People who cannot stand after a stroke or a brain or spinal injury recover better if they are brought upright early and made to step. Therapists cannot move a heavy patient's legs by hand for half an hour. Rehabilitation departments therefore need a robotic stepping tilt table. The patient is secured lying flat, then tilted toward standing while the machine moves the legs in turn and the feet carry load.

Hospitals buy it through medical dealers. It must fit patients of different build, wheel from room to room, bear daily disinfectant and be serviced on site. Operator, helper and patient each need a stop within reach. A power failure must not drop the patient or a leg.

It carries the hospital's 14-inch laptop, a vital signs monitor (base 165 x 175 mm) and a 17-inch screen with VESA 100 holes. It must meet IEC 60601-1. This is a middle-priced product: cost matters, after safety.

The maker is a medical equipment works with metalworking, finishing and assembly. Its suppliers offer castings, mouldings, machining, upholstery, woodwork and electronics.

| Need | Target or limit |
|---|---|
| Volume | 200 a year |
| Patient | 135 kg |
| Load on each foot support | 675 N |
| Body support, if the legs give way | 1,350 N |
| Tilt | 0 to 80° |
| Stepping | 1 to 80 steps a minute |
| Thigh swing | at least 25° |
| Leg length adjustment | at least 220 mm |
| Trunk recline | at least 12° |
| Lying surface, flat | down to 580 mm, up to 750 mm |
| From 80° to flat, also without mains | 25 s |
| Length, flat and lowered, without the operator's stand | 2,700 mm |
| Width when wheeled | 1,150 mm |
| Mass, empty | 330 kg |
| Supply | 220 V, 50 Hz, 800 W |

## Design

**Keeping the feet off the floor**

At 80° almost everything beyond the tilt axis points at the floor, so the axis goes near the feet. The foot unit ends 412 mm beyond it. With the axis 554 mm up, that leaves 160 mm of floor clearance. An axis 300 mm nearer the head would put the feet underground.

The same sum settles leg length. Sliding the footrest out by 250 mm would use 250 × sin 80° = 246 mm, and only 160 is there. So the feet stay put, and a carriage with hips and backrest slides instead.

**A lift that folds flat**

The pad lies 200 mm above the tilt axis, so a lying surface at 580 mm needs the axis at 380 mm or lower; I take 315. A lifting column under the middle would stand where the tilt actuator has to swing, and would take every off-centre load as bending in its guides.

I use four rigid bell-crank levers of 50 x 30 x 4 tube, pivoted on the base 800 mm apart. Their 360 mm radius swings through 62.5° and raises the table 320 mm while keeping it level. A low frame joins their lower ends, and one actuator pushes it. About 300 kg on a 0.36 m arm asks for 300 × 9.81 × 0.36 = 1,060 N·m. The 10 kN actuator on its shortest arm, 0.19 m, gives 1,900.

**Tilting, and coming down without mains**

The tilt actuator's shortest arm is 142 mm, with the table flat: 15 kN × 0.142 = 2,130 N·m. I estimate the demand at 2,120 N·m, too close on its own. Two 1,000 N gas springs on the same pins take 2 × 1,000 × 0.142 = 284 N·m of it. The pins are 42CrMo4, 16 mm, in double shear: 7,500 N / 201 mm² = 37 MPa. Bending governs: 7,500 N × 13.5 mm / 402 mm³ = 252 MPa, against a yield of 750 if quenched and tempered.

Lowering takes 249 mm of stroke at 12 mm/s, or 21 s. A 24 V, 2.2 Ah battery supplies it: 5 A for 21 s is 0.03 Ah. A hand crank winds the table down if the electrics fail. All four actuators have self-locking spindles.

**The carriage and its overhang**

Two size 20 profile rails carry four blocks, 290 mm apart along the table. I take the patient's weight 0.25 m beyond the rear blocks and the 41 kg backrest 0.7 m beyond: 1,324 × 0.25 + 400 × 0.7 = 610 N·m. The rear blocks then see 610 / 0.29 + 1,724 = 3.8 kN between them, before the carriage's own weight, against 17.8 kN rated for one. The two 8 mm S355 side plates are 92 mm deep there: 610 N·m / 22,600 mm³ = 27 MPa, a little more at the screw holes.

At 80° the slide must hold 222 kg × 9.81 × sin 80° = 2,140 N; its actuator gives 6,000. Recline needs an estimated 550 N·m, and 6 kN × 0.275 m gives 1,650.

At its full 6 kN the recline actuator also wrenches the rear cross tube. Its eye hangs 0.21 m from the roots of the inner cheeks: 6,000 × 0.21 = 1,260 N·m, or 630 for each cheek if the side plates take none. An end 30 mm deep, butted against the tube, would see 630,000 / 1,200 = 525 MPa. So the cheeks are 8 mm S355 too, and grip the tube between two tongues at least 12 mm deep: 630,000 / 3,220 = 196 MPa. The 41 mm strip above each cheek's window lies farther from the thrust, 0.29 m: 6,000 × 0.29 / 2 = 870 N·m, and 870,000 / 2,240 = 388 MPa, over the steel's 355 if the cheeks bore it all. The side plates need take only a tenth to bring that down to 350. They are welded to the same tube, and their strips there are 81 mm deep, almost eight times as stiff. How much the tube's twist lets through to them must be worked out. Normal use takes about a third of the full thrust, which is to be tested.

**A thigh drive in an 80 mm slot**

A motor and gearbox on the hip axis is the obvious drive. But the motor alone is 130 mm long, and only 128 mm lies between the two legs' inner cheeks. Outside, the lift bars pass 15 mm from the carriage plates.

So each motor lies lengthwise, between plate and cheek, and turns a 16 x 5 ball screw that pushes a 100 mm crank. The crank's effective arm stays between 92 and 100 mm, a ratio of 116 to 126. A 1.27 N·m servo gives 1.27 × 116 × 0.9 = 132 N·m. I estimate the need at 55 and limit the drive to 80, so that it stops on a spasm.

At 80 steps a minute each leg cycles in 1.5 s. A 32° sine peaks at 67°/s, or 1,410 rpm at the motor, which is rated for 3,000. Spring-applied brakes hold the legs when power goes.

The machine's hip axis lies under the pad, not in the patient's hip. A cuff fixed to the arm would therefore rub along the thigh. Each cuff swivels on a short link, which lets it follow the leg.

**Feet that carry load in turn**

Rigid footplates would fight the thigh drives. Each plate sits on a lever hinged at the toes, with 22° of travel: 235 mm × 0.384 rad = 90 mm at the ankle. A tension spring gives an estimated 25 to 350 N there. Beyond that the lever lands on a cross tube. Spacing, pitch and turn are set by hand.

**Holding a patient whose legs give way**

Chest and hip belts hang by four slings from a hoop over the head end. Its two arms are 22 mm solid stainless bar. The sling bar stands 78 mm off their line and 245 mm beyond the last eye that holds them, and the steepest slings pull at 18°. Each arm then takes 675 × 78 + 675 × tan 18° × 245 = 106,000 N·mm, and 106,000 / 1,045 = 102 MPa. A stouter patient's steeper slings and the jerk of a fall must still be added.

Fully raised, extended and tilted, the hoop reaches 2,690 mm, which some ceilings will not allow. The actuator box works out the hoop's height from its four strokes, and stops it short of a limit that is set at installation for the lowest room in use. Tall patients may then not reach 80°.

**What 200 a year allows**

Frames are sawn tube and laser-cut plate, welded, with pivots reamed and rail seats milled afterwards, so weld distortion does not reach the bearings. Pins and sleeves are turned. Large covers are vacuum-formed ABS with 4° of draft; injection tools of that size would not pay back. The near side locates each welded frame, and its far bearings float. Actuators, rails, servos, castors and buckles are bought.

**Power, stops and cables**

A medical 24 V supply feeds the actuators, and an 800 VA isolating transformer feeds the servo drives and the devices on the pole. Three latching stops act on a safety relay. It cuts the actuators at once, and 0.3 s later removes the servos' torque and lets their brakes close. The loom runs inside a lift bar, loops past the tilt hinge and reaches the carriage in an energy chain.

**Assembly and service**

The base comes first, then levers, low frame, lift frame and table. The tilt actuator is run fully out, where the gas springs slide on unloaded. The carriage arrives with its thigh drives fitted and covered. Backrest with its pad, foot unit, harness and pole follow. Covers come off with screws. Changing a thigh drive on site is still to be tried.

**Check against the brief**

- Volume: processes suit 200 a year. Price: not costed.
- Patient, 135 kg: every drive has the estimated torque, tilt by only 14 %; the whole structure is to be tested.
- Foot supports, 675 N, and body support, 1,350 N: to be tested.
- Tilt: met, 80°, but tall patients may not reach it where the hoop's height is limited for a low ceiling. This stays open: the buyer must name the lowest room, and the hoop be shortened if it doesn't fit, though the pad's end leaves less than 90 mm for that.
- Stepping rate: met on motor speed; torque under a patient to be tested.
- Thigh swing: met, 32°.
- Leg length: met, 250 mm, but only from 180 mm of lift upward. Below that it is held 60 to 110 mm from its shortest setting, clear of the levers.
- Recline: met, 15°.
- Different builds: leg length, pedals, cuffs and belts (850 to 1,300 mm round) adjust; the range of body heights must be worked out.
- Lying surface: met, 515 to 835 mm.
- Down from 80°: 21 s at the actuator's rated speed; on battery, to be tested.
- Length: met, 2,420 mm at worst.
- Width: met, 1,010 mm over turned castors and stop station, with the pole locked straight.
- Mass: 297 kg in my sum by assemblies, under the limit of 330 but over the specified 280, so it must be weighed.
- Supply: 800 W by sum, with no reserve; to be measured. If it is over, the drives' current must be limited.
- Devices and three stops: provided, but the helper's stop is 0.3 m above the floor, on the far side only. The near outrigger needs one too, and both must be raised if a trial shows that they are too low. Power failure: self-locking spindles and brakes hold; to be tested. IEC 60601-1 and disinfectant: to be tested.

A trade-off that I accept, and two gaps still open:

- The table tilts and reclines only from 240 mm of lift upward.
- The energy chain passes the tilt actuator by 3 mm, and a pedal spring passes the heel cup by about as much. These gaps I can't accept yet: weld tolerances and sway must be summed, and the chain or the spring's eye moved if they use them up.

design.py (build123d, millimetres) builds the pieces and their assembly, and ends with product, the parts list, where each made piece names the folder of its shop programs. Part 1 of 7:

FILE: design.py
"""Robotic stepping tilt table: lift, tilt, leg length, recline, two servo thigh drives and two sprung pedals."""

import functools
import math

from build123d import *


SIDES = (-1, 1)  # near, far
VENT = 4  # in every tube that is welded shut

LEVER_ANGLE = 66  # lever bars, from the horizontal
TILT = 77
LEG_OUT = 110  # carriage, from its shortest setting
THIGH_ANGLES = (24, 15)
FOOT_PITCH = 7.5  # toes down
CASTOR_ANGLES = (120, 106, 164, 164)

# Ranges
LEVER_RANGE = (22.5, 85)  # 320 of lift
WORKING_LEVER = 64  # 240 of lift: from this height up the table tilts and reclines
TILT_RANGE, LEG_TRAVEL, RECLINE_RANGE = 80, 250, 15
THIGH_RANGE, LINK_SWING = 32, 30  # the hip follows from 7 degrees of extension to 25 of flexion
PEDAL_RANGE = (-14, 8)  # 90 at the ankle, which is how far 25 degrees of the hip draw the foot up
PITCH_RANGE, PITCH_STEP, TURN_RANGE = (-15, 15), 7.5, 14
SPACING_RANGE = (-20, 24)

# Box tubes: width, height, wall; outside corners are R6, or twice a thinner wall
BASE_TUBE = (50, 100, 4)
LINK_TUBE = (30, 50, 4)
TIE_TUBE = (50, 30, 4)
TOP_TUBE = (30, 60, 4)
CROSS_TUBE = (50, 40, 5)
FRONT_TUBE = (40, 25, 2)
TABLE_TUBE = (40, 60, 5)
BEAM_TUBE = (50, 60, 5)
SQUARE_TUBE = (40, 40, 3)
FLAT_TUBE = (40, 30, 3)
BACK_TUBE = (30, 40, 4)
PLUG_HEAD, PLUG_DEPTH, PLUG_GRIP = 4, 14, 0.08
RIVET_NUTS = {5: (7, 10, 1, 14.5, 5.5), 6: (9, 13, 1.5, 16.5, 6.5), 8: (11, 16, 1.5, 19, 8)}  # thread: hole, head, its height, body, thread's length
RIVET_HOLE, RIVET_HEAD = ({d: sizes[k] for d, sizes in RIVET_NUTS.items()} for k in (0, 2))

# Base: x from the foot castors, z from the floor
BASE_LENGTH, POST_Y, RAIL_Y, RAIL_Z = 1970, 375, 270, 208
BASE_TOP = RAIL_Z + BASE_TUBE[1] / 2
POST_D, POST_H, POST_Z, POST_BORE, POST_DEPTH, CASTOR_THREAD = 60, 106, 156, 42.8, 76, 16  # the bore leaves room for the pole's paint and its tube's tolerance
POST_LOCK_Z, DOG_POINT, SWIVEL_NOTCHES, NOTCH_D = 85, (5.5, 4), (-26, 0, 40), 5.8  # the lever's point enters one of three holes in the pole
SWIVEL_Z, SWIVEL_WINDOW, SWIVEL_MIDDLE, SWIVEL_HALF = 52, 30, 6, 34.5  # a set screw stands in a window of the pole, and keeps it out of the foot unit's way and its cables from winding up
COPE = 21.5  # a notched tube's side walls end this far from the post's axis
OUTRIGGER_END, FOOT_CROSS_X = 622, 550
RAIL_START, RAIL_END, HEAD_FACE = FOOT_CROSS_X + BASE_TUBE[0] / 2, BASE_LENGTH - BASE_TUBE[0] / 2, BASE_LENGTH + BASE_TUBE[0] / 2
STOP_X, STOP_HOLE = 560, 22.3  # 22 mm panel button to IEC 60947-5-1
STOP_LEAD_X, STOP_LEAD_HOLE = STOP_X + 30, 13
CASTOR_D, CASTOR_TRAIL, CASTOR_GAP, CASTOR_WIDTH, TYRE = 125, 42, 32, 80, 11
BUFFER_D, BUFFER_H, BUFFER_Y = 45, 25, 185

# Lift levers: u along the bar from its top pin, v square to it
PIVOT_X, PIVOT_Z, LEVER_SPAN, LEVER_Y = 880, 315, 800, 225
LEVER_PINS, PIVOT_U, PIVOT_V, TIE_U = 520, 333, 138, 237
OVERHANG = 32  # tube beyond a pin
BRACE_ANGLE, BRACE_RUN = 37, 146
BRACE_LENGTH = BRACE_RUN / math.cos(math.radians(BRACE_ANGLE))
PIN_D, SLEEVE_D, SLEEVE_BORE = 16, 25, 18  # bush seats 18 H7
SLEEVE_LENGTH, HINGE_SLEEVE_LENGTH, BASE_SLEEVE_LENGTH = 37, 39, 33  # the near side locates each frame, with 1 of play
FLOAT_SLEEVE_LENGTH = 34  # the far side floats by 2 each way, and takes up the width of the welded frames
PIVOT_WIDTH = 40  # sleeve, two bush flanges and their play
BASE_PIN_HEAD, BASE_PIN_SEAT, BASE_PIN_SHOULDER = (24, 2.5), 13, 36  # flat at both ends: at the lowest height the lift bars pass inside, and the side covers outside
PIVOT_WASHER = (13, 25, 4.5)
LUG_T, LUG_R = 20, 25
TOP_Y, LOW_Y = LEVER_Y - PIVOT_WIDTH / 2 - TOP_TUBE[0] / 2, LEVER_Y + PIVOT_WIDTH / 2 + LINK_TUBE[0] / 2
LUG_Y = LEVER_Y + PIVOT_WIDTH / 2 + LUG_T / 2
LOW_CROSS_X = 458

# Lift frame: from the tilt axis
TILT_AHEAD = 125  # of the front levers' top pins
HANGER_X, HANGER_END, HANGER_CROSS_Z, CAP_H = 486, -268, -226, 25
SUNK_BOSS_D, SUNK_HEAD = 32, (25, 10)  # the rear pivots' heads lie flush, because the drive covers pass them
FRONT_CROSS_X, FRONT_CROSS_LENGTH = 30, 460
LOOM_OUT, LOOM_IN, LOOM_Z, LOOM_SLOT = 84, 845, -17.5, (60, 20)  # the loom runs inside the far lift bar; a plug passes each slot beside the other leads

# Actuators and their lugs
HEAVY = dict(pin=12, eye=15, neck=20, tube=50, rod=30, motor=56, offset=60, gear=55, can=115)
TILTING = dict(pin=16, eye=18, neck=25, tube=54, rod=30, motor=63, offset=62, gear=60, can=130)
LIGHT = dict(pin=12, eye=15, neck=20, tube=38, rod=25, motor=46, offset=46, gear=45, can=92)
GEARBOX_SEAM, GEARBOX_SCREW = (0.8, 0.5, 8), (7, 3, 14)  # its lid's seam: width, depth and place; two sunk screw heads: across, socket and off the middle
HEAVY_SHUT, TILT_SHUT, LEG_SHUT, RECLINE_SHUT = 450, 455, 420, 270  # pin to pin, drawn in
ROD_STROKE, RECLINE_STROKE = 250, 100
EYE_PIN, EYE_WIDTH, FORK_GAP, FORK_T, HORN_T, FORK_REACH, FORK_BASE = 12, 32, 33, 8, 10, 30, 40
FORK_Y, HORN_Y = (FORK_GAP + FORK_T) / 2, (FORK_GAP + HORN_T) / 2
BACKING = (80, 84, 6)
LIFT_EYE = (RAIL_END - BACKING[2] - FORK_REACH, 190)
TILT_EYE, HORN_EYE = (569, -205), (188, 46)  # on the lift frame, on the table
TILT_EYE_R = 21
ANGLE_HEAD, ANGLE_HEAD_SIZE, ANGLE_NECK_D = (-105, -36), 30, 20  # the tilt actuator's hand drive reaches out under the drive covers, from its rear eye
CRANK_SHAFT, HAND_CRANK, CRANK_GRIP, CRANK_SQUARE = (10, 450), 80, (20, 80), (7, 12)  # it goes in from the near side, and is wound from beside the table
CRANK_STOWED, CRANK_CLIPS, CRANK_CLIP = (-250, 240), (-200, 150), (16, 3, 17)  # on the head cross tube's outer face; a clip's width, foot and reach
GAS_Y, GAS_EYE_WIDTH, GAS_TUBE, GAS_ROD, GAS_BODY = 40, 14, 21, 10, 330
GAS_LENGTH = TILT_SHUT + ROD_STROKE  # the springs come free at the end of the actuator's stroke
CLIP_GROOVE, CLIP_WIDTH, PIN_HEAD = 10, 1.25, (18, 3)  # for DIN 6799 10
TILT_GROOVE, TILT_CLIP_WIDTH, TILT_PIN_HEAD = 12, 1.35, 22  # for DIN 6799 12
SHORT_GRIP, HORN_GRIP, STUB_GRIP = FORK_GAP + 2 * FORK_T + 0.4, FORK_GAP + 2 * HORN_T + 0.4, GAS_EYE_WIDTH + 0.4

# Table: s along it from the tilt axis, n toward the patient
MEMBER_Y, MEMBER_N, MEMBER_LENGTH, BEAM_LENGTH = 210, 82, 690, 510
MEMBER_TOP, MEMBER_BOTTOM = MEMBER_N + TABLE_TUBE[1] / 2, MEMBER_N - TABLE_TUBE[1] / 2
HINGE_LUG_T, HINGE_LUG_R = 10, 22
REST_S, REST_Y, REST_D, REST_H = 640, 204, 25, 20
GUIDE_START, GUIDE_LENGTH, GUIDE_PITCH, GUIDE_SCREWS = 55, 630, 60, 11  # size 20 profile rail
GUIDE_W, GUIDE_H, BLOCK_W, BLOCK_L, BLOCK_H, BLOCK_HOLES = 20, 17.5, 44, 77.5, 30, (36, 32)
SEAT_CUT, SEAT_CORNER, RAIL_SEAT, BLOCK_SEAT = 1, 8, (660, 24), (84, 48)  # milled in the welded frames, and left bare
SHIM = (50, 44, 2)  # peeled until the blocks run free
GUIDE_Y = MEMBER_Y - TABLE_TUBE[0] / 2 + SEAT_CUT
GUIDE_HOLES = [GUIDE_START + GUIDE_LENGTH / 2 + GUIDE_PITCH * (k - (GUIDE_SCREWS - 1) / 2) for k in range(GUIDE_SCREWS)]
LEG_EYE = (70, 90)
CHAIN_Y, CHAIN_R, CHAIN_SIZE, CHAIN_END = -37, 38, (26, 24), (36, 4, 3)  # the energy chain; its end brackets' length, floor and cheeks
CHAIN_FIXED, CHAIN_TOWED, CHAIN_SCREWS = (428, 102), 650, 20
DUCT_Y, DUCT_T, DUCT_H, DUCT_LENGTH, DUCT_LANDING = (-100, -70), 3, 22, 466, 404  # the loom runs past the chain's fixed end and turns back into it
DUCT_N, TOW_N = (CHAIN_FIXED[1] - CHAIN_SIZE[1] / 2 - drop for drop in (0, 2 * CHAIN_R))
DECK_T, DECK_INNER, DECK_START, DECK_SKIRT, DECK_SCREWS = 1.5, 174, -56, 48, (40, 340, 640)
COVER_Y, COVER_DEPTH, COVER_PANEL, COVER_WALL = 277, 22, 6, 3
COVER_OUTLINE = [(-62, 115, 12), (-50, -38, 100), (530, -38, 330), (692, 28, 45), (692, 115, 16)]
COVER_PANEL_OUTLINE = [(-46, 102, 45), (-37, -24, 86), (527, -24, 310), (677, 37, 20), (677, 82, 20), (320, 102, 900)]
COVER_BLOCKS, COVER_BLOCK_N, COVER_BLOCK_D = (80, 560), 62, 20

# Carriage
LEG_Y, PLATE_T, CHEEK_GAP = 112, 8, 80
PLATE_Y, CHEEK_Y = LEG_Y + (CHEEK_GAP + PLATE_T) / 2, LEG_Y - (CHEEK_GAP + PLATE_T) / 2
CARRIAGE_WIDTH = 2 * LEG_Y + CHEEK_GAP
BLOCKS_S = (215, 505)
HIP, TRUNNION, HOME = (600, 50), (651, -71), (562, 50)
RECLINE = (800, 102)
PUSH_TUBE, TAIL_TUBE = (650, 90), (865, 42)
RECLINE_EYE = (970, -125)
DRIVE_COVER_SCREWS = [(590, -15), (760, -105), (674, 5)]
INCLINOMETER_Y, INCLINOMETER_HOLES = -70, 44
LEG_COVER_SCREWS, PLATE_TOP, PLATE_WAIST, PLATE_BELLY = (160, 440), 120, 110, 28  # 92 deep over the rear blocks, from which the backrest overhangs

# Covers on the carriage
DRIVE_COVER_OUTLINE = [(470, 80, 0), (470, -200, 150), (897, -200, 150), (897, 80, 0)]
DRIVE_COVER_TOP, DRIVE_COVER_DEPTH, DRIVE_COVER_WALL, DRIVE_COVER_EDGE = 25, 55.7, 2.7, 22  # 7 clear of the lift bars; the wall is what forming leaves of a 4 mm sheet
DRIVE_PANEL_OUTLINE, DRIVE_PANEL_STEP = [(530, 35, 6), (540, -85, 16), (*DRIVE_COVER_SCREWS[1], 16), (816, 35, 6)], 2  # a raised panel, with a bevel all round
CARRIAGE_COVER, CARRIAGE_COVER_T, CARRIAGE_COVER_SCREWS = (640, 890, 84), 3, [(690, 55), (825, 55)]  # from and to, and its top: it closes the side between drive cover and pad
DIMPLE_D, DIMPLE_DEPTH = 12, DRIVE_COVER_DEPTH - DRIVE_COVER_WALL - CHEEK_GAP / 2 - PLATE_T  # each screw lies in a dimple, whose floor bears on the carriage plate
LEG_COVER_S, LEG_COVER_WIDTH, LEG_COVER_N, LEG_COVER_H, LEG_COVER_WALL = (110, 480), 344, 118, 10.3, 3.3  # the wall is what forming leaves of a 4 mm sheet
LEG_HUMP, LEG_HUMP_WIDTH = (28, 18), 124
LEG_SLOT_START, LEG_SLOT_WIDTH = 205, 26  # less than 8 beside the arm, and more than 25 beyond its tip
LEG_PLATE_T, LEG_PLATE_INSET, HUMP_FILLER = LEG_COVER_N + LEG_COVER_H - LEG_COVER_WALL - PLATE_TOP, 10, (310, 60)  # a steel plate carries the cover, and a strip on it the hump
COVER_ARM_S, COVER_ARM_Y, COVER_ARM_SCREWS = 420, (28, 98), [(435, 44), (465, 44)]  # from the push tube to the plate's middle tongue, beside the leg length actuator
DRAFT, SEAM, GLUE_LINE = 4, 0.3, 0.16  # a trimmed rim stands this far off its neighbour, or off the rim that it is bonded to

# Thigh arm: from the hip axis, pointing to -x
ARM_LENGTH, ARM_T, ARM_TOP, ARM_TAIL, ARM_BAR, ARM_TAIL_LEAN = 352, 12, 10, 142, 16, 12
ARM_DIP, ARM_DIP_R, ARM_DIP_X = 10, 25, (-55, -105, -140)  # the arm dips under the pad's edge, and leaves a finger 25 there at the top of a stride
ARM_BELLY_X, ARM_BELLY_RISE = (-135, -98), 11  # its lower edge follows the dip, inside the drive cover
SKIRT_END, SKIRT_SCREWS, SKIRT_PILOT = 140, (235, 90), 3.3
HUB_D, HUB_LENGTH, HUB_BORE, HUB_RING = 40, 74, 24, 28
HIP_BEARING, SCREW_BEARING = (15, 28, 7), (12, 28, 8)  # 6902 and 7001
HUB_SEAT = HIP_BEARING[1] - 0.02  # P7
SPACER_D, HIP_RING_D, HIP_WASHER = 19, 24, (8.4, 23, 4)
CRANK, CRANK_T, CRANK_Y = 100, 6, 29.2
FLAG_R, FLAG_RISE, FLAG_RELIEF = 6, 2, (-33, -10)  # the crank is cut back under its nose, so that the home switch is covered only at the low end of the range
GUARD_R, GUARD_T = 96, 4
CUFF_A, CUFF_B, CUFF_R, CUFF_CORNER, CUFF_WIDTH, CUFF_T, CUFF_SHELL_T = 325, 220, 74, 62, 70, 6, 6
POST_WIDTH, POST_T, POST_PIVOT, POST_CRANK = 40, 10, 30, (122, 144)
LINK_PIN, LINK_BUSH, LINK_BUSHES = (10, 20), (18, 11.6), (0, 52)  # the upper bush slides between the guards and takes the cuff's overhang
CUFF_PIN_D, CUFF_WASHER, SHELL_TOP, SHELL_LIP, BUCKLE_B = 20, (8.4, 40, 2), 65, (45, 26), 35
CUFF_WAVE, WAVE_GAP, CUFF_SWING = (21, 37, 0.5), 0.7, 105.5  # a wave washer keeps the empty cuff where it is put
TAIL_LENGTH, TAIL_WIDTH, TAIL_B, EYELET = 440, 30, 70, 8  # the band's free end lets the cuff out to 800 round, or comes out of the buckle
CAM_BASE, CAM_SPAN, CAM_BAR = 5, (-9, 30), (12, 2.5)  # cam buckles, from their screw

# Thigh drive: from its trunnion, x toward the motor
BLOCK_FRONT, BLOCK_REAR, BLOCK_SIZE = -12, 64, (77.6, 60)
BEARING_NIP = 0.3  # the bearings stand proud of the block, so that the cap clamps them
BLOCK_FACE = BLOCK_FRONT + BEARING_NIP
BLOCK_THROAT, BLOCK_CHAMBER, CHAMBER_START, COUPLING_WINDOWS = 24, 34, 14, (23, 46)
TRUNNION_PIN, TRUNNION_DEPTH, TRUNNION_HEAD = (10, 30), 18, 3
SERVO_SIZE, SERVO_LENGTH, SERVO_SPIGOT, SERVO_CIRCLE, SERVO_SHAFT, SERVO_FLANGE = 60, 130, 50, 70, (14, 30), 8  # 60 mm servo face
CAP_SIZE, CAP_T, CAP_HOLE, CAP_SCREWS = 50, 5, 23, 36
SCREW_D, SCREW_LEAD, SCREW_LENGTH, SCREW_END = 16, 5, 137, (10, 16)
STOP_RING, STOP_RING_START, END_WASHER = (SCREW_D, 28, 12), CAP_T + 0.5, (6.4, 24, 2)  # they stop the thigh at about 1 degree beyond each end of its range
NUT_D, NUT_LENGTH, NUT_FLANGE, NUT_CIRCLE = 28, 50, (48, 40, 10), 38  # DIN 69051 nut 16 x 5
CARRIER_SIZE, CARRIER_T = 50, 30
COUPLING_X, COUPLING_D, COUPLING_LENGTH, CLAMP_Y, CLAMP_SEAT = 17, 30, 35, 10.5, 4

# Foot unit
FOOT_RAIL, FOOT_RAIL_N, FOOT_RAIL_END = (38, 4), 88, -408
FLANGE_SIZE, FLANGE_T, FLANGE_HOLES = (84, 56), 10, (64, 32)
FOOT_PAD_S = -BEAM_TUBE[0] - FLANGE_T
FLANGE_S = FOOT_PAD_S - FLANGE_T
UPRIGHT_D, UPRIGHT_S, UPRIGHT_BEND, UPRIGHT_R = 28, -285, 440, 75
GUSSET, GUSSET_NOSE, GUSSET_T = 70, 8, 6
TOE, TOE_BAR_D, BOSS_D, BOSS_SEAT, BOSS_END, TOE_BAR_THREAD = (-233, 515), 20, 36, 13, 228, (10, 26)
END_TUBE, END_TUBE_S = (22, 4), -385
STOP_ROD_D, STOP_ROD, STOP_SLEEVE_D, STOP_SLEEVE_LENGTH = 12, (-105, 85), 18, 300  # it passes behind the springs
PEDAL_HUB_D, PEDAL_HUB_LENGTH, SLIDER_D, SLIDER_HEAD, SLIDER_END = 36, 40, 25, (38, 22), 5
PEDAL_T, ANKLE_T, SEAT_T = 10, 12, 8
PEDAL_Y = LEG_Y - (ANKLE_T + PEDAL_T) / 2
SLIDER_Y = PEDAL_Y + PEDAL_HUB_LENGTH / 2 + 0.2  # the face of the slider's head
BOSS_Y = (SLIDER_Y + SLIDER_HEAD[1] + SPACING_RANGE[1], BOSS_END)
ANKLE, HEEL_EYE = (-4, -235), (-84, -416)  # from the toe bar; the eye keeps the spring behind the heel cup with the toes up and the pedal pressed
CLAMP_ARM, CLAMP_DROP = 100, 6  # the pitch is clamped this far from the ankle, and so many degrees below it
TURN_X, TURN_ARM = -60, 65  # the footplate turns about the shin's line, and is clamped this far behind it
PITCH_WASHER, PITCH_SPIGOT, PITCH_SEAT, PITCH_KNOB = (10.5, 30, 3), (14.8, 4), 15, 50  # the washer's spigot stands in one of five seats along the slot
TURN_WASHER, TURN_PIN = (8.4, 24, 2), (10, 18)
SOLE_AHEAD, SOLE_RISE = 54, 53  # the footplate's middle, from the ankle
SOLE_T, SOLE_TOE, SOLE_HEEL, SOLE_WIDTH, MAT_T = 12, 145, -150, 130, 3
HEEL_R, HEEL_H, HEEL_T = 55, 55, 3
STRAP_X, STRAP_LEAN, STRAP_WIDTH, STRAP_RISE, STRAP_TAIL, WEB_T = -62, 40, 66, 98, 165, 2
SPRING_D, SPRING_WIRE, SPRING_COILS, SPRING_FREE = 44, 4, 32.25, 186  # the hooks are crossed, and bear 730 MPa at a full stride; 1.25 N/mm: 25 to 350 N at the ankle
ANCHOR_EYE, ANCHOR_BORE, ANCHOR_REACH, ANCHOR_STUDS, ANCHOR_S, SPRING_INSETS = 23, 14.2, (30, 28), (20, 9), -16, (3.5, 4.3)  # the hooks lie this far off their eyes' middles
GUARD_SHEET_T, GUARD_WIDTH, GUARD_POST_N, GUARD_POST_H, GUARD_SCREW_Y = 3, 440, 330, 60, 150

# Backrest
BACK_Y, BACK_S, BACK_CROSS_S = 131, (690, 1665), (705, 1295, 1650)
BOARD_N, BOARD_T, PAD_TOP, PAD_EDGE, VINYL = RECLINE[1] + BACK_TUBE[1] / 2, 18, 200, 20, 1.5
PAD_HALF = [(515, 60, 90), (606, 258, 260), (770, 320, 270), (1520, 320, 900), (1800, 225, 130)]
PAD_SEAM_S, PAD_SEAM_R, PAD_SEAM_RISE = 712, 4, 1  # the cover's border is joined beside each hip, where the seam stands out as a ridge
BOARD_SCREWS, BOARD_SCREW_WAY = (900, 1180, 1470), 11  # the heads pass the tube's lower wall and clamp its upper one
WING = (830, 149, 12)  # beside the hips the back board is cut back, and only foam closes on the decks and side covers
SEAT_END, SEAT_BOARD_T, SEAT_SCREWS = 880, 15, [(570, 0), (760, -80), (760, 80), (855, -240), (855, 240)]  # a second board lies on it, out to the pad's edge and 25 clear of them
PILLOW_S, PILLOW_SIZE, PILLOW_EDGE = 1443, (260, 250, 78), 36
BAND_S, BAND_WIDTH = 1443, 95
SHELL_S, SHELL_RAMP, SHELL_WIDTH, SHELL_N, SHELL_WALL, SHELL_EDGE = (1035, 1720), (1120, 30), 418, 22.3, 2.7, 27  # 7 clear of the rear levers at the lowest height; the wall is what forming leaves of a 4 mm sheet
SHELL_NECK = (1110, 1170, 324)  # its foot end is narrower, and passes between the lift bars when the backrest reclines on a flat table
SHELL_SCREWS, SHELL_SLOT = (1240, 1630), (1270, 24, 110)
SHELL_VENTS, SHELL_VENT_SIZE = [1340 + 30 * k for k in (0, 1, 6, 7, 8)], (140, 6)
HOOP_D, HOOP_Y, HOOP_START, HOOP_BAR, HOOP_R = 22, 178, 1480, (1900, 180), 55
HOOP_EYES, HOOP_EYE_T, HOOP_PIN_S, HOOP_PIN = (1495, 1650), 10, 1525, (10, 25)  # two eyes take each arm's bending, and a cross pin the lengthwise load
HOOP_BAR_TUBE, HOOP_BAR_LENGTH = (28, 2.5), 400
BELT_N, BELT_T, BELT_SIZE, CHEST_BELT, HIP_BELT = 204, 5, (370, 245), (975, 250), (715, 150)
BUCKLE_SIZE, BUCKLE_BAR, TAB_LENGTH = (52, 76, 12), (34, 4), 48
SLING_WIDTH, FRONT_STRAP_Y, REAR_STRAP_Y, LEG_STRAP_Y = 40, 105, 147, 55
BELT_CORNERS, BELT_TONGUE, BELT_BUCKLES, BELT_STRAP_ENDS = (85, 45), 80, (770, 870, 965), (105, 120)  # the straps set the girth from 850 to 1300
RISER_START, FRONT_ADJUSTER, REAR_ADJUSTER, SLING_TAILS, SEWN_EYE = 655, 1072, 1250, (450, 130), (45, 90)
ANCHOR_RIVETS = [(side * 11, 12) for side in SIDES]  # across the strap, and from its free end
TAIL_RIVETS, BELT_RIVETS, RIVET = [(95, -11), (95, 11)], [(-54, 95), (-54, 122), (62, 95)], (4, 9)
LEG_BUCKLE, LEG_LOOP, LEG_TAIL = 660, (150, 110, 45), 130  # each groin strap opens and is set at its own buckle; the loop's reach, and its rear and front bends
ANCHOR_STRAPS, ANCHOR_BUCKLE_N, ANCHOR_TAIL, ANCHOR_SCREWS = (917, 1012), 276, 298, (215, 245)  # they come up through the pad and buckle to the chest belt's sides, so that the harness comes off
ANCHOR_SLOT, ANCHOR_Y = (52, 12), BELT_SIZE[0] / 2 - WEB_T  # in board and foam
ANCHOR_PUNCH, PUNCH_PITCH = 18, 14  # three overlapping holes make each slot in the cover
HAND_SWITCH = (110, 44, 24)

# Electronics in the rear shell
PANEL_S, PANEL_SIZE, PANEL_T = 1472, (310, 220), 6
PANEL_SCREWS = [(x * 145, y * 100) for x in SIDES for y in SIDES]
DRIVER_SPOTS, DRIVER_SIZE, DRIVER_HOLES = [(-62, -47), (-62, 47)], (140, 88, 48), 152
RELAY_SPOT, RELAY_SIZE, RELAY_HOLES = (85, 75), (100, 45, 70), 112
PCB_PLUGS = dict(supply=(-30, -42), host=(-5, -42), tilt=(22, -42), relay=(-30, 42), drives=(-2, 42), near=(-47, -14), far=(-47, 10))
PCB_SPOT, PCB_SIZE, PCB_T, PCB_HOLES, PCB_POST = (85, -38), (110, 100), 1.6, (100, 90), 12
HOOD_SIZE, HOOD_T, HOOD_POSTS = (306, 216, 86), 1, [(0, -100), (20, 100)]  # with the panel, an earthed metal case round the drives
HOOD_ENTRIES, HOOD_ENTRY_Z, HOOD_NOTCH, HOOD_VENTS = (-86, 52, 86), 60, 26, (2, 40, 8, 24)

# Power box and actuator box on the head cross tube
BOX_SIZE, BOX_T, BOX_Y, BOX_Z = (370, 144, 114), 3, -120, 100
BOX_BACK_T, BOX_BACK_WIDTH, BOX_EAVE, LID_SEAL = 4, 160, 34, (12, 2)  # the back's eave and a foam strip close the lid's rear edge
BOX_FACE = RAIL_END - RIVET_HEAD[6]
BOX_MOUNTS = [(y * 56, z) for y in SIDES for z in (71, 103)]
LID_SKIRT, LID_ENDS, LID_SCREW_DROP, LID_SCREWS = 24, (-195, 176), 16, [(x * 140, y) for y in SIDES for x in SIDES]
TRANSFORMER_X, TRANSFORMER_SIZE = 28, (130, 85)
FUSES_SPOT, FUSES_SIZE, FUSES_HOLES = (118, 22), (50, 40, 40), 62
SUPPLY_X, SUPPLY_SIZE, SUPPLY_HOLES = -110, (130, 86, 43), (100, 60)
INLET, INLET_CUT, INLET_HOLES = (-22, 30), (27.5, 47.5), 40  # IEC 60320 C14; it looks toward the head end, from under the cross tube
GLANDS, EARTH = [(-62, -22), (-62, 22), (-102, 22)], (118, -52)
CONTROL_Y, CONTROL_Z, CONTROL_SIZE, CONTROL_HOLES = 150, 195, (190, 84, 60), 84
BATTERY_Y, BATTERY_SIZE, BATTERY_HOLES = 130, (170, 46, 46), 182  # under the cross tube, like the two contactors that the stops open
CONTACTORS_Y, CONTACTOR_SIZE, CONTACTOR_HOLES = (-5, -75), (40, 38, 42), 52

# Earthing points and cable fixings
LID_EARTH, OUTRIGGER_EARTH, POLE_EARTH_Z = (-110, -42), (75, 30), 285
BASE_EARTHS, LIFT_EARTHS, BEAM_EARTH_Y, CHEEK_EARTH, BACK_EARTH_Y = (-175, 238), (184, 895), -90, (715, 45), -45
CLIP_BASE, CLIP_H, CLIP_LOOP = (19, 3), 14, (20, 22.4, 4.8)
RAIL_CLIPS, RAIL_CLIP_Z, POLE_TIES, TIE_LOOP = (850, 1500), 173.5, (330, 1150), (28, 8)
TILT_LEAD_CLIPS = (115, 740, -150)  # on the far rear lever, under the lift bar and behind its hanger
OUTLET_X, OUTLET_SIZE = 100, (100, 28, 26)

# Pole
POLE_TUBE, POLE_OFFSET, POLE_ANGLE, POLE_R, POLE_BEND_Z, POLE_TOP = (42, 4), 380, 42, 126, 496, 1700
POLE_FOOT = POST_Z + POST_H - POST_DEPTH
COLLAR_D, COLLAR_H, RING_H = 58, 50, 20
SCREW_BITE = 0.04  # of the tightened collar screws into the pole
TRAY_Z, SHELF_Z, SCREEN_ARM_Z = 985, 1322, 1656
DESK_ANGLE, SCREEN_ARM_ANGLE = -50, -72
CHANNEL_W, CHANNEL_T, CHANNEL_START = 40, 3, 23.5  # wide enough for the brake's punch
TRAY_REACH, TRAY_SLOPE, TRAY_SIZE, TRAY_T, TRAY_LIP = 122, 20, (340, 246), 2, 14
LAPTOP_SIZE, LID_LEAN = (328, 228, 18), 25
STATION, STATION_SIZE, STATION_HOLES, STATION_SHELF_T = (-188, -69), (68, 68, 53), (40, 54), 5  # the operator's stop, beside the laptop's lid
HANDSET_X, HANDSET_SIZE, HANDSET_WELL, MAGNET, MAGNET_PITCH = 97, (116, 56, 20), (100, 42, 5), (20, 3), 80  # it lies beside that stop, and its keys are sunk in a well
SHELF_REACH, SHELF_SIZE, SHELF_HOLES = 130, (156, 156), 100
MONITOR_SIZE, MONITOR_LEAN = (165, 175, 278), 70
SCREEN_REACH, SCREEN_POST, SCREEN_POST_H = 226, (30, 2), 210
HEAD_D, HEAD_SOCKET, HEAD_PLAY = 42, 140, 0.6
SCREEN_SIZE, SCREEN_Z, SCREEN_ANGLE, SCREEN_LEAN, SCREEN_OFFSET, VESA = (374, 40, 310), 1907, 27, 11, (-86, -86), 100  # VESA MIS-D 100

# Ways that a piece's z axis can point
UP, DOWN, HEADWARD, FOOTWARD = Rot(0, 0, 0), Rot(180, 0, 0), Rot(0, 90, 0), Rot(0, -90, 0)
ACROSS = Rot(0, 0, 90)
LOW, HIGH = (Align.CENTER, Align.CENTER, Align.MIN), (Align.CENTER, Align.CENTER, Align.MAX)


def toward(side):
    return Rot(-90 * side, 0, 0)


def sin(degrees):
    return math.sin(math.radians(degrees))


def cos(degrees):
    return math.cos(math.radians(degrees))


def tan(degrees):
    return math.tan(math.radians(degrees))


def at(point, y=0):
    """A point of a side view, at y."""
    return Pos(point[0], y, point[1])


def square(pitch):
    return [(x * pitch / 2, y * pitch / 2) for x in SIDES for y in SIDES]


def corners(points, closed=True):
    """The circles that round the corners (x, y, radius) of a polygon; a right turn has a negative radius."""
    circles = []
    for k, (x, y, r) in enumerate(points):
        if not r or not closed and k in (0, len(points) - 1):
            circles.append((x, y, 0))
            continue
        before, after = ((Vector(*p[:2]) - Vector(x, y)).normalized() for p in (points[k - 1], points[(k + 1) % len(points)]))
        centre = Vector(x, y) + (before + after).normalized() * (r / sin(before.get_angle(after) / 2))
        circles.append((centre.X, centre.Y, math.copysign(r, after.cross(before).Z)))
    return circles


def taut(circles, grow=0, closed=True):
    """Lines and arcs drawn taut round circles (x, y, r), which lie to the left, or to the right if r is negative."""
    pairs = list(zip(circles, circles[1:] + circles[:closed]))
    normals = [math.atan2(b[1] - a[1], b[0] - a[0]) - math.acos((a[2] - b[2]) / math.dist(a[:2], b[:2])) for a, b in pairs]
    point = lambda c, angle: Vector(c[0] + (c[2] + grow) * math.cos(angle), c[1] + (c[2] + grow) * math.sin(angle))
    edges = []
    for k, (a, b) in enumerate(pairs):
        edges.append(Edge.make_line(point(a, normals[k]), point(b, normals[k])))
        if (closed or k + 1 < len(pairs)) and (b[2] or grow):
            turn = (normals[(k + 1) % len(pairs)] - normals[k]) % math.tau - math.tau * (b[2] < 0)
            edges.append(Edge.make_three_point_arc(*(point(b, normals[k] + turn * part) for part in (0, 0.5, 1))))
    return edges


def outline(circles, plane=Plane.XZ, grow=0):
    """A face inside circles listed anticlockwise."""
    return plane * Face(Wire(taut(circles, grow)))


def ribbon(circles, thickness, plane=Plane.XZ):
    """The section of a bent strip whose middle line runs round circles."""
    right, left = (taut(circles, way * thickness / 2, closed=False) for way in (1, -1))
    return plane * Face(Wire([*right, *left, Edge.make_line(right[0] @ 0, left[0] @ 0), Edge.make_line(right[-1] @ 1, left[-1] @ 1)]))


def corner(wall):
    return min(2 * wall, 6)


def box_section(size, x=0):
    width, height, wall = size
    with BuildSketch(Plane.YZ.offset(x)) as section:
        RectangleRounded(width, height, corner(wall))
        RectangleRounded(width - 2 * wall, height - 2 * wall, corner(wall) - wall, mode=Mode.SUBTRACT)
    return section.sketch


def ring_section(size, plane=Plane.XY):
    with BuildSketch(plane) as section:
        Circle(size[0] / 2)
        Circle(size[0] / 2 - size[1], mode=Mode.SUBTRACT)
    return section.sketch


def stepped(steps, bore=0, edge=0.5):
    """Half the section of a turned piece: (diameter, length) from z = 0 up, with its end edges broken."""
    inner = [(bore / 2 + edge, 0), (bore / 2, edge)] if bore else [(0, 0)]
    points, z = [], 0
    for d, length in steps:
        points += [(d / 2, z), (d / 2, z + length)]
        z += length
    first, last = points[0][0], points[-1][0]
    points = [(first - edge, 0), (first, edge), *points[1:-1], (last, z - edge), (last - edge, z), *((r, z - h) for r, h in inner), *inner[::-1]]
    return Plane.XZ * Face(Wire.make_polygon(points))


def holes(d, depth, way, *spots):
    """Holes that start at the spots, on a face that looks the given way."""
    with Locations(*(Pos(*spot) * way for spot in spots)):
        Cylinder(d / 2, depth, align=HIGH, mode=Mode.SUBTRACT)


def cross_holes(d, length, *points):
    """Holes along y through points of the side view."""
    holes(d, length, toward(1), *((p[0], length / 2, p[1]) for p in points))


def clamp_slot(stud, arm, start, end, plane):
    """An arc about the plane's origin, whose ends stop the clamp's stud at these angles."""
    play = math.degrees(0.5 / arm)
    with BuildSketch(plane) as slot:
        SlotArc(Edge.make_circle(arm, start_angle=start + play, end_angle=end - play), stud + 1)
    return slot.sketch


def vent(size, x):
    holes(VENT, size[2], DOWN, (x, 0, -size[1] / 2))


def dished(circles, depth, edge, grow, z=0, below=0):
    """A drafted pan bottom up, from its rim at z, grown all round; below carries it on past the rim."""
    with BuildPart() as pan:
        loft([outline(circles, Plane.XY.offset(z + h), grow - h * tan(DRAFT)) for h in (-below, depth + grow)], ruled=True)
        fillet(pan.faces().sort_by(Axis.Z)[-1].edges(), edge + grow)
    return pan.part


def strut(start, end):
    """A frame at one pin with x toward another, and the distance between them."""
    span = end.position - start.position
    return Pos(start.position) * Rot(0, -math.degrees(math.atan2(span.Z, span.X)), 0), span.length


# Frames
POSTS = [Pos(x, side * POST_Y, POST_Z) for x in (0, BASE_LENGTH) for side in SIDES]
CASTORS = [post * Rot(0, 0, angle) for post, angle in zip(POSTS, CASTOR_ANGLES)]
AXLES = [castor * Pos(CASTOR_TRAIL, 0, CASTOR_D / 2 - POST_Z) for castor in CASTORS]
LEVERS = [Pos(PIVOT_X + k * LEVER_SPAN, 0, PIVOT_Z) * Rot(0, LEVER_ANGLE, 0) * Pos(-PIVOT_U, 0, -PIVOT_V) for k in (0, 1)]
LEVER_SIDES = [lever * Pos(0, side * LEVER_Y, 0) for lever in LEVERS for side in SIDES]
TOP_PIN, BASE_PIN, LOW_PIN = (0, 0), (PIVOT_U, PIVOT_V), (LEVER_PINS, 0)
LIFT = Pos(LEVERS[0].position) * Pos(-TILT_AHEAD, 0, 0)
LOW_FRAME = Pos((LEVERS[0] * at(LOW_PIN)).position)
LOW_FORK = LOW_FRAME * Pos(LOW_CROSS_X, 0, CROSS_TUBE[1] / 2 + FORK_REACH)
TABLE = LIFT * Rot(0, -TILT, 0)
LEG_FORK = TABLE * Pos(PUSH_TUBE[0] - SQUARE_TUBE[0] / 2 - FORK_REACH, 0, PUSH_TUBE[1])
BACK_FORK = TABLE * Pos(BACK_CROSS_S[1] - BACK_TUBE[0] / 2 - FORK_REACH, 0, RECLINE[1])
LIFT_STRUT, LIFT_REACH = strut(at(LIFT_EYE), LOW_FORK)
TILT_STRUT, TILT_REACH = strut(LIFT * at(TILT_EYE), TABLE * at(HORN_EYE))
LEG_STRUT, LEG_REACH = strut(TABLE * at(LEG_EYE), LEG_FORK)
RECLINE_STRUT, RECLINE_REACH = strut(TABLE * at(RECLINE_EYE), BACK_FORK)
HIPS = [TABLE * at(HIP, side * LEG_Y) for side in SIDES]
ARMS = [hip * Rot(0, angle, 0) for hip, angle in zip(HIPS, THIGH_ANGLES)]
ARM_TIP = Pos(-ARM_LENGTH, 0, ARM_TOP) * Rot(0, -ARM_TAIL_LEAN, 0)
SKIRT_SEATS = [Pos(-SKIRT_SCREWS[0], 0, ARM_TOP), ARM_TIP * Pos(0, 0, -SKIRT_SCREWS[1]) * FOOTWARD]
LINKS = [arm * Pos(-CUFF_A, 0, POST_PIVOT) for arm in ARMS]
CUFFS = [arm * Pos(-CUFF_A, 0, CUFF_B) for arm in ARMS]
SCREW_STRUTS = [strut(arm * Pos(0, 0, -CRANK), TABLE * at(TRUNNION, side * LEG_Y)) for arm, side in zip(ARMS, SIDES)]
NUTS = [frame for frame, _ in SCREW_STRUTS]
DRIVES = [frame * Pos(reach, 0, 0) for frame, reach in SCREW_STRUTS]
TOE_AXIS = TABLE * at(TOE)
ANKLES = [TOE_AXIS * at(ANKLE, side * LEG_Y) * HEADWARD * Rot(0, 0, 180) * Rot(0, FOOT_PITCH, 0) for side in SIDES]  # x to the toes, z up the leg
SOLES = [ankle * Pos(SOLE_AHEAD, 0, SOLE_RISE) for ankle in ANKLES]
TURN_AXES = [sole * Pos(TURN_X, 0, -SEAT_T) for sole in SOLES]
PITCH_CLAMP = (ANKLE[0] - CLAMP_ARM * sin(CLAMP_DROP), ANKLE[1] + CLAMP_ARM * cos(CLAMP_DROP))
SPRING_Y = PEDAL_Y - PEDAL_T / 2 - ANCHOR_REACH[1]
SPRING_ENDS = [(TOE_AXIS * at(HEEL_EYE, side * SPRING_Y), TABLE * Pos(ANCHOR_S, side * SPRING_Y, MEMBER_TOP + RIVET_HEAD[8] + ANCHOR_REACH[0])) for side in SIDES]
SPRING_FITTED = strut(*SPRING_ENDS[0])[1] - sum(SPRING_INSETS)
PANEL = TABLE * Pos(PANEL_S, 0, BOARD_N) * DOWN
CONTROL_BOX = Pos(BOX_FACE, CONTROL_Y, CONTROL_Z)
POWER_BOX = Pos(BOX_FACE - BOX_SIZE[0] / 2, BOX_Y, BOX_Z)
LID = POWER_BOX * Pos(0, 0, BOX_SIZE[2] + BOX_T)
SWIVEL_STOP = Rot(0, 0, SWIVEL_MIDDLE) * Pos(0, POST_D / 2, SWIVEL_Z) * toward(1)
MAST = Pos(-POLE_OFFSET, POST_Y, 0)
DESK = MAST * Rot(0, 0, DESK_ANGLE)
TRAY = DESK * Pos(0, -TRAY_REACH, TRAY_Z + COLLAR_H) * Rot(TRAY_SLOPE, 0, 0)
LAPTOP = TRAY * Pos(0, LAPTOP_SIZE[1] + TRAY_T - TRAY_SIZE[1], TRAY_T)
LAPTOP_LID = LAPTOP * Pos(0, 0, LAPTOP_SIZE[2]) * Rot(-TRAY_SLOPE - LID_LEAN, 0, 0)
SHELF = DESK * Pos(SHELF_REACH, 0, SHELF_Z + COLLAR_H)
MONITOR = SHELF * Pos(0, 0, CHANNEL_T)
SCREEN_ARM = MAST * Pos(0, 0, SCREEN_ARM_Z) * Rot(0, 0, SCREEN_ARM_ANGLE)
SCREEN_HEAD = Pos((SCREEN_ARM * Pos(SCREEN_REACH, 0, COLLAR_H + SCREEN_POST_H)).position) * Rot(0, 0, SCREEN_ANGLE)
SCREEN_SEAT = Pos(SCREEN_OFFSET[0], SCREEN_OFFSET[1] + SCREEN_SIZE[1], SCREEN_Z - SCREEN_HEAD.position.Z) * Rot(SCREEN_LEAN, 0, 0)
SCREEN = SCREEN_HEAD * SCREEN_SEAT


# ---------------------------------------------------------------- Base


def make_castor_post():
    with BuildPart() as post:
        revolve(stepped([(POST_D, POST_H)], edge=1), Axis.Z)
        holes(POST_BORE, POST_DEPTH, UP, (0, 0, POST_H))
        holes(CASTOR_THREAD, POST_H, UP, (0, 0, POST_H))
    return post.part


def make_pole_post():
    with BuildPart() as post:
        add(make_castor_post())
        holes(8, POST_D / 2, FOOTWARD, (-POST_D / 2, 0, POST_LOCK_Z))
        with Locations(SWIVEL_STOP):
            Cylinder(4, POST_D / 2, align=HIGH, mode=Mode.SUBTRACT)
    return post.part


POST_CAP_STEPS = [(POST_BORE - 0.1, 12), (POST_D, 5)]


def make_post_cap():
    with BuildPart() as cap:
        revolve(stepped(POST_CAP_STEPS, edge=2), Axis.Z)
    return cap.part


def make_near_outrigger():
    with BuildPart() as tube:
        extrude(box_section(BASE_TUBE, COPE), OUTRIGGER_END - COPE)
        Cylinder(POST_D / 2, POST_H, mode=Mode.SUBTRACT)
    return tube.part


def make_far_outrigger():
    with BuildPart() as tube:
        add(make_near_outrigger())
        holes(STOP_HOLE, BASE_TUBE[2], UP, (STOP_X, 0, BASE_TUBE[1] / 2))
        holes(STOP_LEAD_HOLE, BASE_TUBE[2], DOWN, (STOP_LEAD_X, 0, -BASE_TUBE[1] / 2))
        holes(4, BASE_TUBE[2], toward(1), (OUTRIGGER_EARTH[0], BASE_TUBE[0] / 2, OUTRIGGER_EARTH[1]))
    return tube.part


def make_foot_cross_tube():
    with BuildPart() as tube:
        extrude(box_section(BASE_TUBE), POST_Y - BASE_TUBE[0] / 2, both=True)
        holes(RIVET_HOLE[8], BASE_TUBE[2], UP, *((side * BUFFER_Y, 0, BASE_TUBE[1] / 2) for side in SIDES))
    return tube.part


HEAD_MOUNTS = [(BOX_Y + y, BOX_Z + z) for y, z in BOX_MOUNTS] + [(CONTROL_Y + side * CONTROL_HOLES / 2, CONTROL_Z + 40) for side in SIDES]

MOUNTING_SCREWS = [y + end * pitch / 2 for y, pitch in [(BATTERY_Y, BATTERY_HOLES), *((y, CONTACTOR_HOLES) for y in CONTACTORS_Y)] for end in SIDES]


def make_head_cross_tube():
    with BuildPart() as tube:
        extrude(box_section(BASE_TUBE), POST_Y - COPE, both=True)
        with Locations(*((side * POST_Y, 0, 0) for side in SIDES)):
            Cylinder(POST_D / 2, POST_H, mode=Mode.SUBTRACT)
        holes(RIVET_HOLE[6], BASE_TUBE[2], toward(1), *((y, BASE_TUBE[0] / 2, z - RAIL_Z) for y, z in HEAD_MOUNTS))
        holes(4, BASE_TUBE[2], DOWN, *((y, 0, -BASE_TUBE[1] / 2) for y in (*BASE_EARTHS, *MOUNTING_SCREWS)))
        holes(4, BASE_TUBE[2], toward(-1), *((y, -BASE_TUBE[0] / 2, CRANK_STOWED[1] - RAIL_Z) for y in CRANK_CLIPS))
    return tube.part


def make_side_rail():
    with BuildPart() as tube:
        extrude(box_section(BASE_TUBE), RAIL_END - RAIL_START)
        vent(BASE_TUBE, 100)
    return tube.part


def make_pivot_lug():
    rise = PIVOT_Z - BASE_TOP
    with BuildPart() as lug:
        extrude(outline([(-LUG_R, -rise, 0), (LUG_R, -rise, 0), (0, 0, LUG_R)]), LUG_T / 2, both=True)
        cross_holes(BASE_PIN_SEAT, LUG_T, (0, 0))
    return lug.part


BASE_PIN_STEPS, BASE_PIN_THREAD = [BASE_PIN_HEAD, (PIN_D - 0.04, BASE_PIN_SHOULDER), (BASE_PIN_SEAT - 0.03, LUG_T - 0.5)], (6, 14)


def make_base_pin():
    """Its screw draws the shoulder against the lug."""
    with BuildPart() as pin:
        revolve(stepped(BASE_PIN_STEPS), Axis.Z)
        holes(*BASE_PIN_THREAD, UP, (0, 0, sum(length for _, length in BASE_PIN_STEPS)))
    return pin.part


FLOAT_PIN_STEPS = [(BASE_PIN_STEPS[1][0], BASE_PIN_SHOULDER + 2), BASE_PIN_STEPS[2]]


def make_float_pin():
    """Without a head, so that the welded rear lever finds its own width."""
    with BuildPart() as pin:
        revolve(stepped(FLOAT_PIN_STEPS), Axis.Z)
        holes(*BASE_PIN_THREAD, UP, (0, 0, sum(length for _, length in FLOAT_PIN_STEPS)))
    return pin.part


def make_backing_plate():
    with BuildPart() as plate:
        with BuildSketch():
            RectangleRounded(BACKING[1], BACKING[0], 6)
        extrude(amount=BACKING[2])
    return plate.part


def make_actuator_lug():
    with BuildPart() as lug:
        extrude(outline([(-FORK_BASE / 2, -FORK_REACH, 0), (FORK_BASE / 2, -FORK_REACH, 0), (0, 0, 16)]), FORK_T / 2, both=True)
        cross_holes(EYE_PIN, FORK_T, (0, 0))
    return lug.part


# ---------------------------------------------------------------- Lift


def make_lever_bar():
    with BuildPart() as tube:
        extrude(box_section(LINK_TUBE, -OVERHANG), LEVER_PINS + 2 * OVERHANG)
        cross_holes(SLEEVE_D, LINK_TUBE[0], TOP_PIN, LOW_PIN)
    return tube.part


def make_lever_arm():
    with BuildPart() as tube:
        extrude(box_section(LINK_TUBE, LINK_TUBE[1] / 2), PIVOT_V + OVERHANG - LINK_TUBE[1] / 2)
        cross_holes(SLEEVE_D, LINK_TUBE[0], (PIVOT_V, 0))
    return tube.part


def make_brace():
    with BuildPart() as tube:
        extrude(box_section(LINK_TUBE, -LINK_TUBE[1]), BRACE_LENGTH + 2 * LINK_TUBE[1])
        split(bisect_by=Plane((0, 0, 0), z_dir=(sin(BRACE_ANGLE), 0, cos(BRACE_ANGLE))))
        split(bisect_by=Plane((BRACE_LENGTH, 0, 0), z_dir=(-cos(BRACE_ANGLE), 0, sin(BRACE_ANGLE))))
        vent(LINK_TUBE, BRACE_LENGTH / 2)
    return tube.part


def make_lever_tie():
    with BuildPart() as tube:
        extrude(box_section(TIE_TUBE), LEVER_Y - LINK_TUBE[0] / 2, both=True)
        vent(TIE_TUBE, 0)
    return tube.part


def sleeve_steps(length):
    return [(SLEEVE_D - 0.1, length)]


def make_pivot_sleeve():
    with BuildPart() as sleeve:
        revolve(stepped(sleeve_steps(SLEEVE_LENGTH), SLEEVE_BORE), Axis.Z)
    return sleeve.part


def make_base_sleeve():
    with BuildPart() as sleeve:
        revolve(stepped(sleeve_steps(BASE_SLEEVE_LENGTH), SLEEVE_BORE), Axis.Z)
    return sleeve.part


def make_hinge_sleeve():
    with BuildPart() as sleeve:
        revolve(stepped(sleeve_steps(HINGE_SLEEVE_LENGTH), SLEEVE_BORE), Axis.Z)
    return sleeve.part


def make_float_sleeve():
    with BuildPart() as sleeve:
        revolve(stepped(sleeve_steps(FLOAT_SLEEVE_LENGTH), SLEEVE_BORE), Axis.Z)
    return sleeve.part


def make_low_bar():
    with BuildPart() as tube:
        extrude(box_section(LINK_TUBE, -OVERHANG), LEVER_SPAN + 2 * OVERHANG)
        cross_holes(PIN_D, LINK_TUBE[0], (0, 0), (LEVER_SPAN, 0))
    return tube.part


def make_low_cross_tube():
    with BuildPart() as tube:
        extrude(box_section(CROSS_TUBE), LOW_Y - LINK_TUBE[0] / 2, both=True)
        vent(CROSS_TUBE, 100)
    return tube.part


def make_lift_bar():
    with BuildPart() as tube:
        extrude(box_section(TOP_TUBE, -OVERHANG), TILT_AHEAD + LEVER_SPAN + 2 * OVERHANG)
        cross_holes(SLEEVE_D, TOP_TUBE[0], (0, 0))
        cross_holes(PIN_D, TOP_TUBE[0], (TILT_AHEAD, 0))
        cross_holes(SUNK_BOSS_D, TOP_TUBE[0], (TILT_AHEAD + LEVER_SPAN, 0))
        with BuildSketch(Plane.XY.offset(-TOP_TUBE[1] / 2)):
            with Locations((LOOM_OUT, 0), (LOOM_IN, 0)):
                SlotOverall(*LOOM_SLOT)
        extrude(amount=corner(TOP_TUBE[2]), mode=Mode.SUBTRACT)
        holes(4, TOP_TUBE[2], DOWN, *((x, 0, -TOP_TUBE[1] / 2) for x in LIFT_EARTHS))
    return tube.part


SUNK_BOSS_STEPS = [(SUNK_BOSS_D - 0.1, TOP_TUBE[0])]


def make_pivot_boss():
    with BuildPart() as boss:
        revolve(stepped(SUNK_BOSS_STEPS, PIN_D), Axis.Z)
        holes(*SUNK_HEAD, DOWN, (0, 0, 0))
        chamfer(boss.faces().sort_by(Axis.Z)[0].inner_wires()[0].edges(), 0.5)
    return boss.part


def make_hanger():
    with BuildPart() as tube:
        extrude(box_section(LINK_TUBE), -HANGER_END - TOP_TUBE[1] / 2)
    return tube.part


def make_hanger_cross_tube():
    with BuildPart() as tube:
        extrude(box_section(CROSS_TUBE), TOP_Y - LINK_TUBE[0] / 2, both=True)
        vent(CROSS_TUBE, 100)
    return tube.part


def make_front_cross_tube():
    with BuildPart() as tube:
        extrude(box_section(FRONT_TUBE), FRONT_CROSS_LENGTH / 2, both=True)
    return tube.part


def make_tilt_lug():
    """Hooks round the hangers' cross tube and carries the tilt actuator's rear eye."""
    x, z = HANGER_X - TILT_EYE[0], HANGER_CROSS_Z - TILT_EYE[1]
    back, top, bottom = x + CROSS_TUBE[0] / 2, z + CROSS_TUBE[1] / 2, z - CROSS_TUBE[1] / 2
    with BuildPart() as lug:
        extrude(outline([(0, 0, TILT_EYE_R), (-38, -9, -14), (back, top - 8, 0), (back, bottom, 0), (x - 18, bottom, 0), (x - 15, bottom - 13, 3), (-42, -50, 20), (-8, -32, 22)]), HORN_T / 2, both=True)
        cross_holes(TILTING["pin"], HORN_T, (0, 0))
    return lug.part


def pin_steps(grip):
    return [PIN_HEAD, (EYE_PIN - 0.05, grip), (CLIP_GROOVE, CLIP_WIDTH), (EYE_PIN - 0.05, 2.5)]


def make_actuator_pin():
    with BuildPart() as pin:
        revolve(stepped(pin_steps(SHORT_GRIP)), Axis.Z)
    return pin.part


def make_horn_pin():
    with BuildPart() as pin:
        revolve(stepped(pin_steps(HORN_GRIP)), Axis.Z)
    return pin.part


TILT_LAND = GAS_Y - (STUB_GRIP + HORN_GRIP) / 2
TILT_STUB = pin_steps(STUB_GRIP)[1:]
TILT_PIN_STEPS = [(TILT_PIN_HEAD, TILT_LAND), (TILTING["pin"] - 0.05, HORN_GRIP), (TILT_GROOVE, TILT_CLIP_WIDTH), (TILTING["pin"] - 0.05, TILT_LAND - TILT_CLIP_WIDTH), *TILT_STUB]
TILT_PIN_LENGTH = sum(length for _, length in TILT_STUB + TILT_PIN_STEPS)


def make_tilt_pin():
    """Its middle carries the actuator; a gas spring hangs on each thinner end, behind a clip of its own."""
    with BuildPart() as pin:
        revolve(stepped(TILT_STUB[::-1] + TILT_PIN_STEPS), Axis.Z)
    return pin.part


# ---------------------------------------------------------------- Tilt frame


def make_table_beam():
    """The foot end's cross tube; its +y face looks toward the feet."""
    face = BEAM_TUBE[0] / 2
    with BuildPart() as tube:
        extrude(box_section(BEAM_TUBE), BEAM_LENGTH / 2, both=True)
        holes(4, BEAM_TUBE[2], DOWN, (BEAM_EARTH_Y, 0, -BEAM_TUBE[1] / 2))
        holes(RIVET_HOLE[8], BEAM_TUBE[2], UP, *((side * SPRING_Y, -ANCHOR_S - face, BEAM_TUBE[1] / 2) for side in SIDES))
    return tube.part


def make_foot_pad():
    """A tapped plate under a flange."""
    with BuildPart() as pad:
        with BuildSketch():
            RectangleRounded(FLANGE_SIZE[1], FLANGE_SIZE[0], 6)
            with GridLocations(FLANGE_HOLES[1], FLANGE_HOLES[0], 2, 2):
                Circle(4, mode=Mode.SUBTRACT)
        extrude(amount=FLANGE_T / 2, both=True)
    return pad.part


def seat_outlines(size, y, *points):
    """Flats to be milled in a face at y, round points of the side view."""
    with BuildSketch(Plane.XZ.offset(-y)) as seats:
        with Locations(*points):
            RectangleRounded(*size, SEAT_CORNER)
    return seats.sketch


def make_near_member():
    with BuildPart() as tube:
        extrude(box_section(TABLE_TUBE), MEMBER_LENGTH)
        extrude(seat_outlines(RAIL_SEAT, TABLE_TUBE[0] / 2, (GUIDE_START + GUIDE_LENGTH / 2, 0)), SEAT_CUT, both=True, mode=Mode.SUBTRACT)
        holes(5, TABLE_TUBE[2], toward(1), *((s, TABLE_TUBE[0] / 2, 0) for s in GUIDE_HOLES))
        holes(4, TABLE_TUBE[2], UP, *((s, 0, TABLE_TUBE[1] / 2) for s in DECK_SCREWS))
        holes(RIVET_HOLE[6], TABLE_TUBE[2], DOWN, (REST_S, MEMBER_Y - REST_Y, -TABLE_TUBE[1] / 2))
    return tube.part


def make_far_member():
    with BuildPart() as tube:
        add(mirror(make_near_member(), Plane.XZ, mode=Mode.PRIVATE))
    return tube.part


def make_hinge_lug():
    with BuildPart() as lug:
        extrude(outline([(0, 0, HINGE_LUG_R), (0, MEMBER_BOTTOM, 0), (-BEAM_TUBE[0] + 2, MEMBER_BOTTOM, 0)]), HINGE_LUG_T / 2, both=True)
        cross_holes(PIN_D, HINGE_LUG_T, (0, 0))
    return lug.part
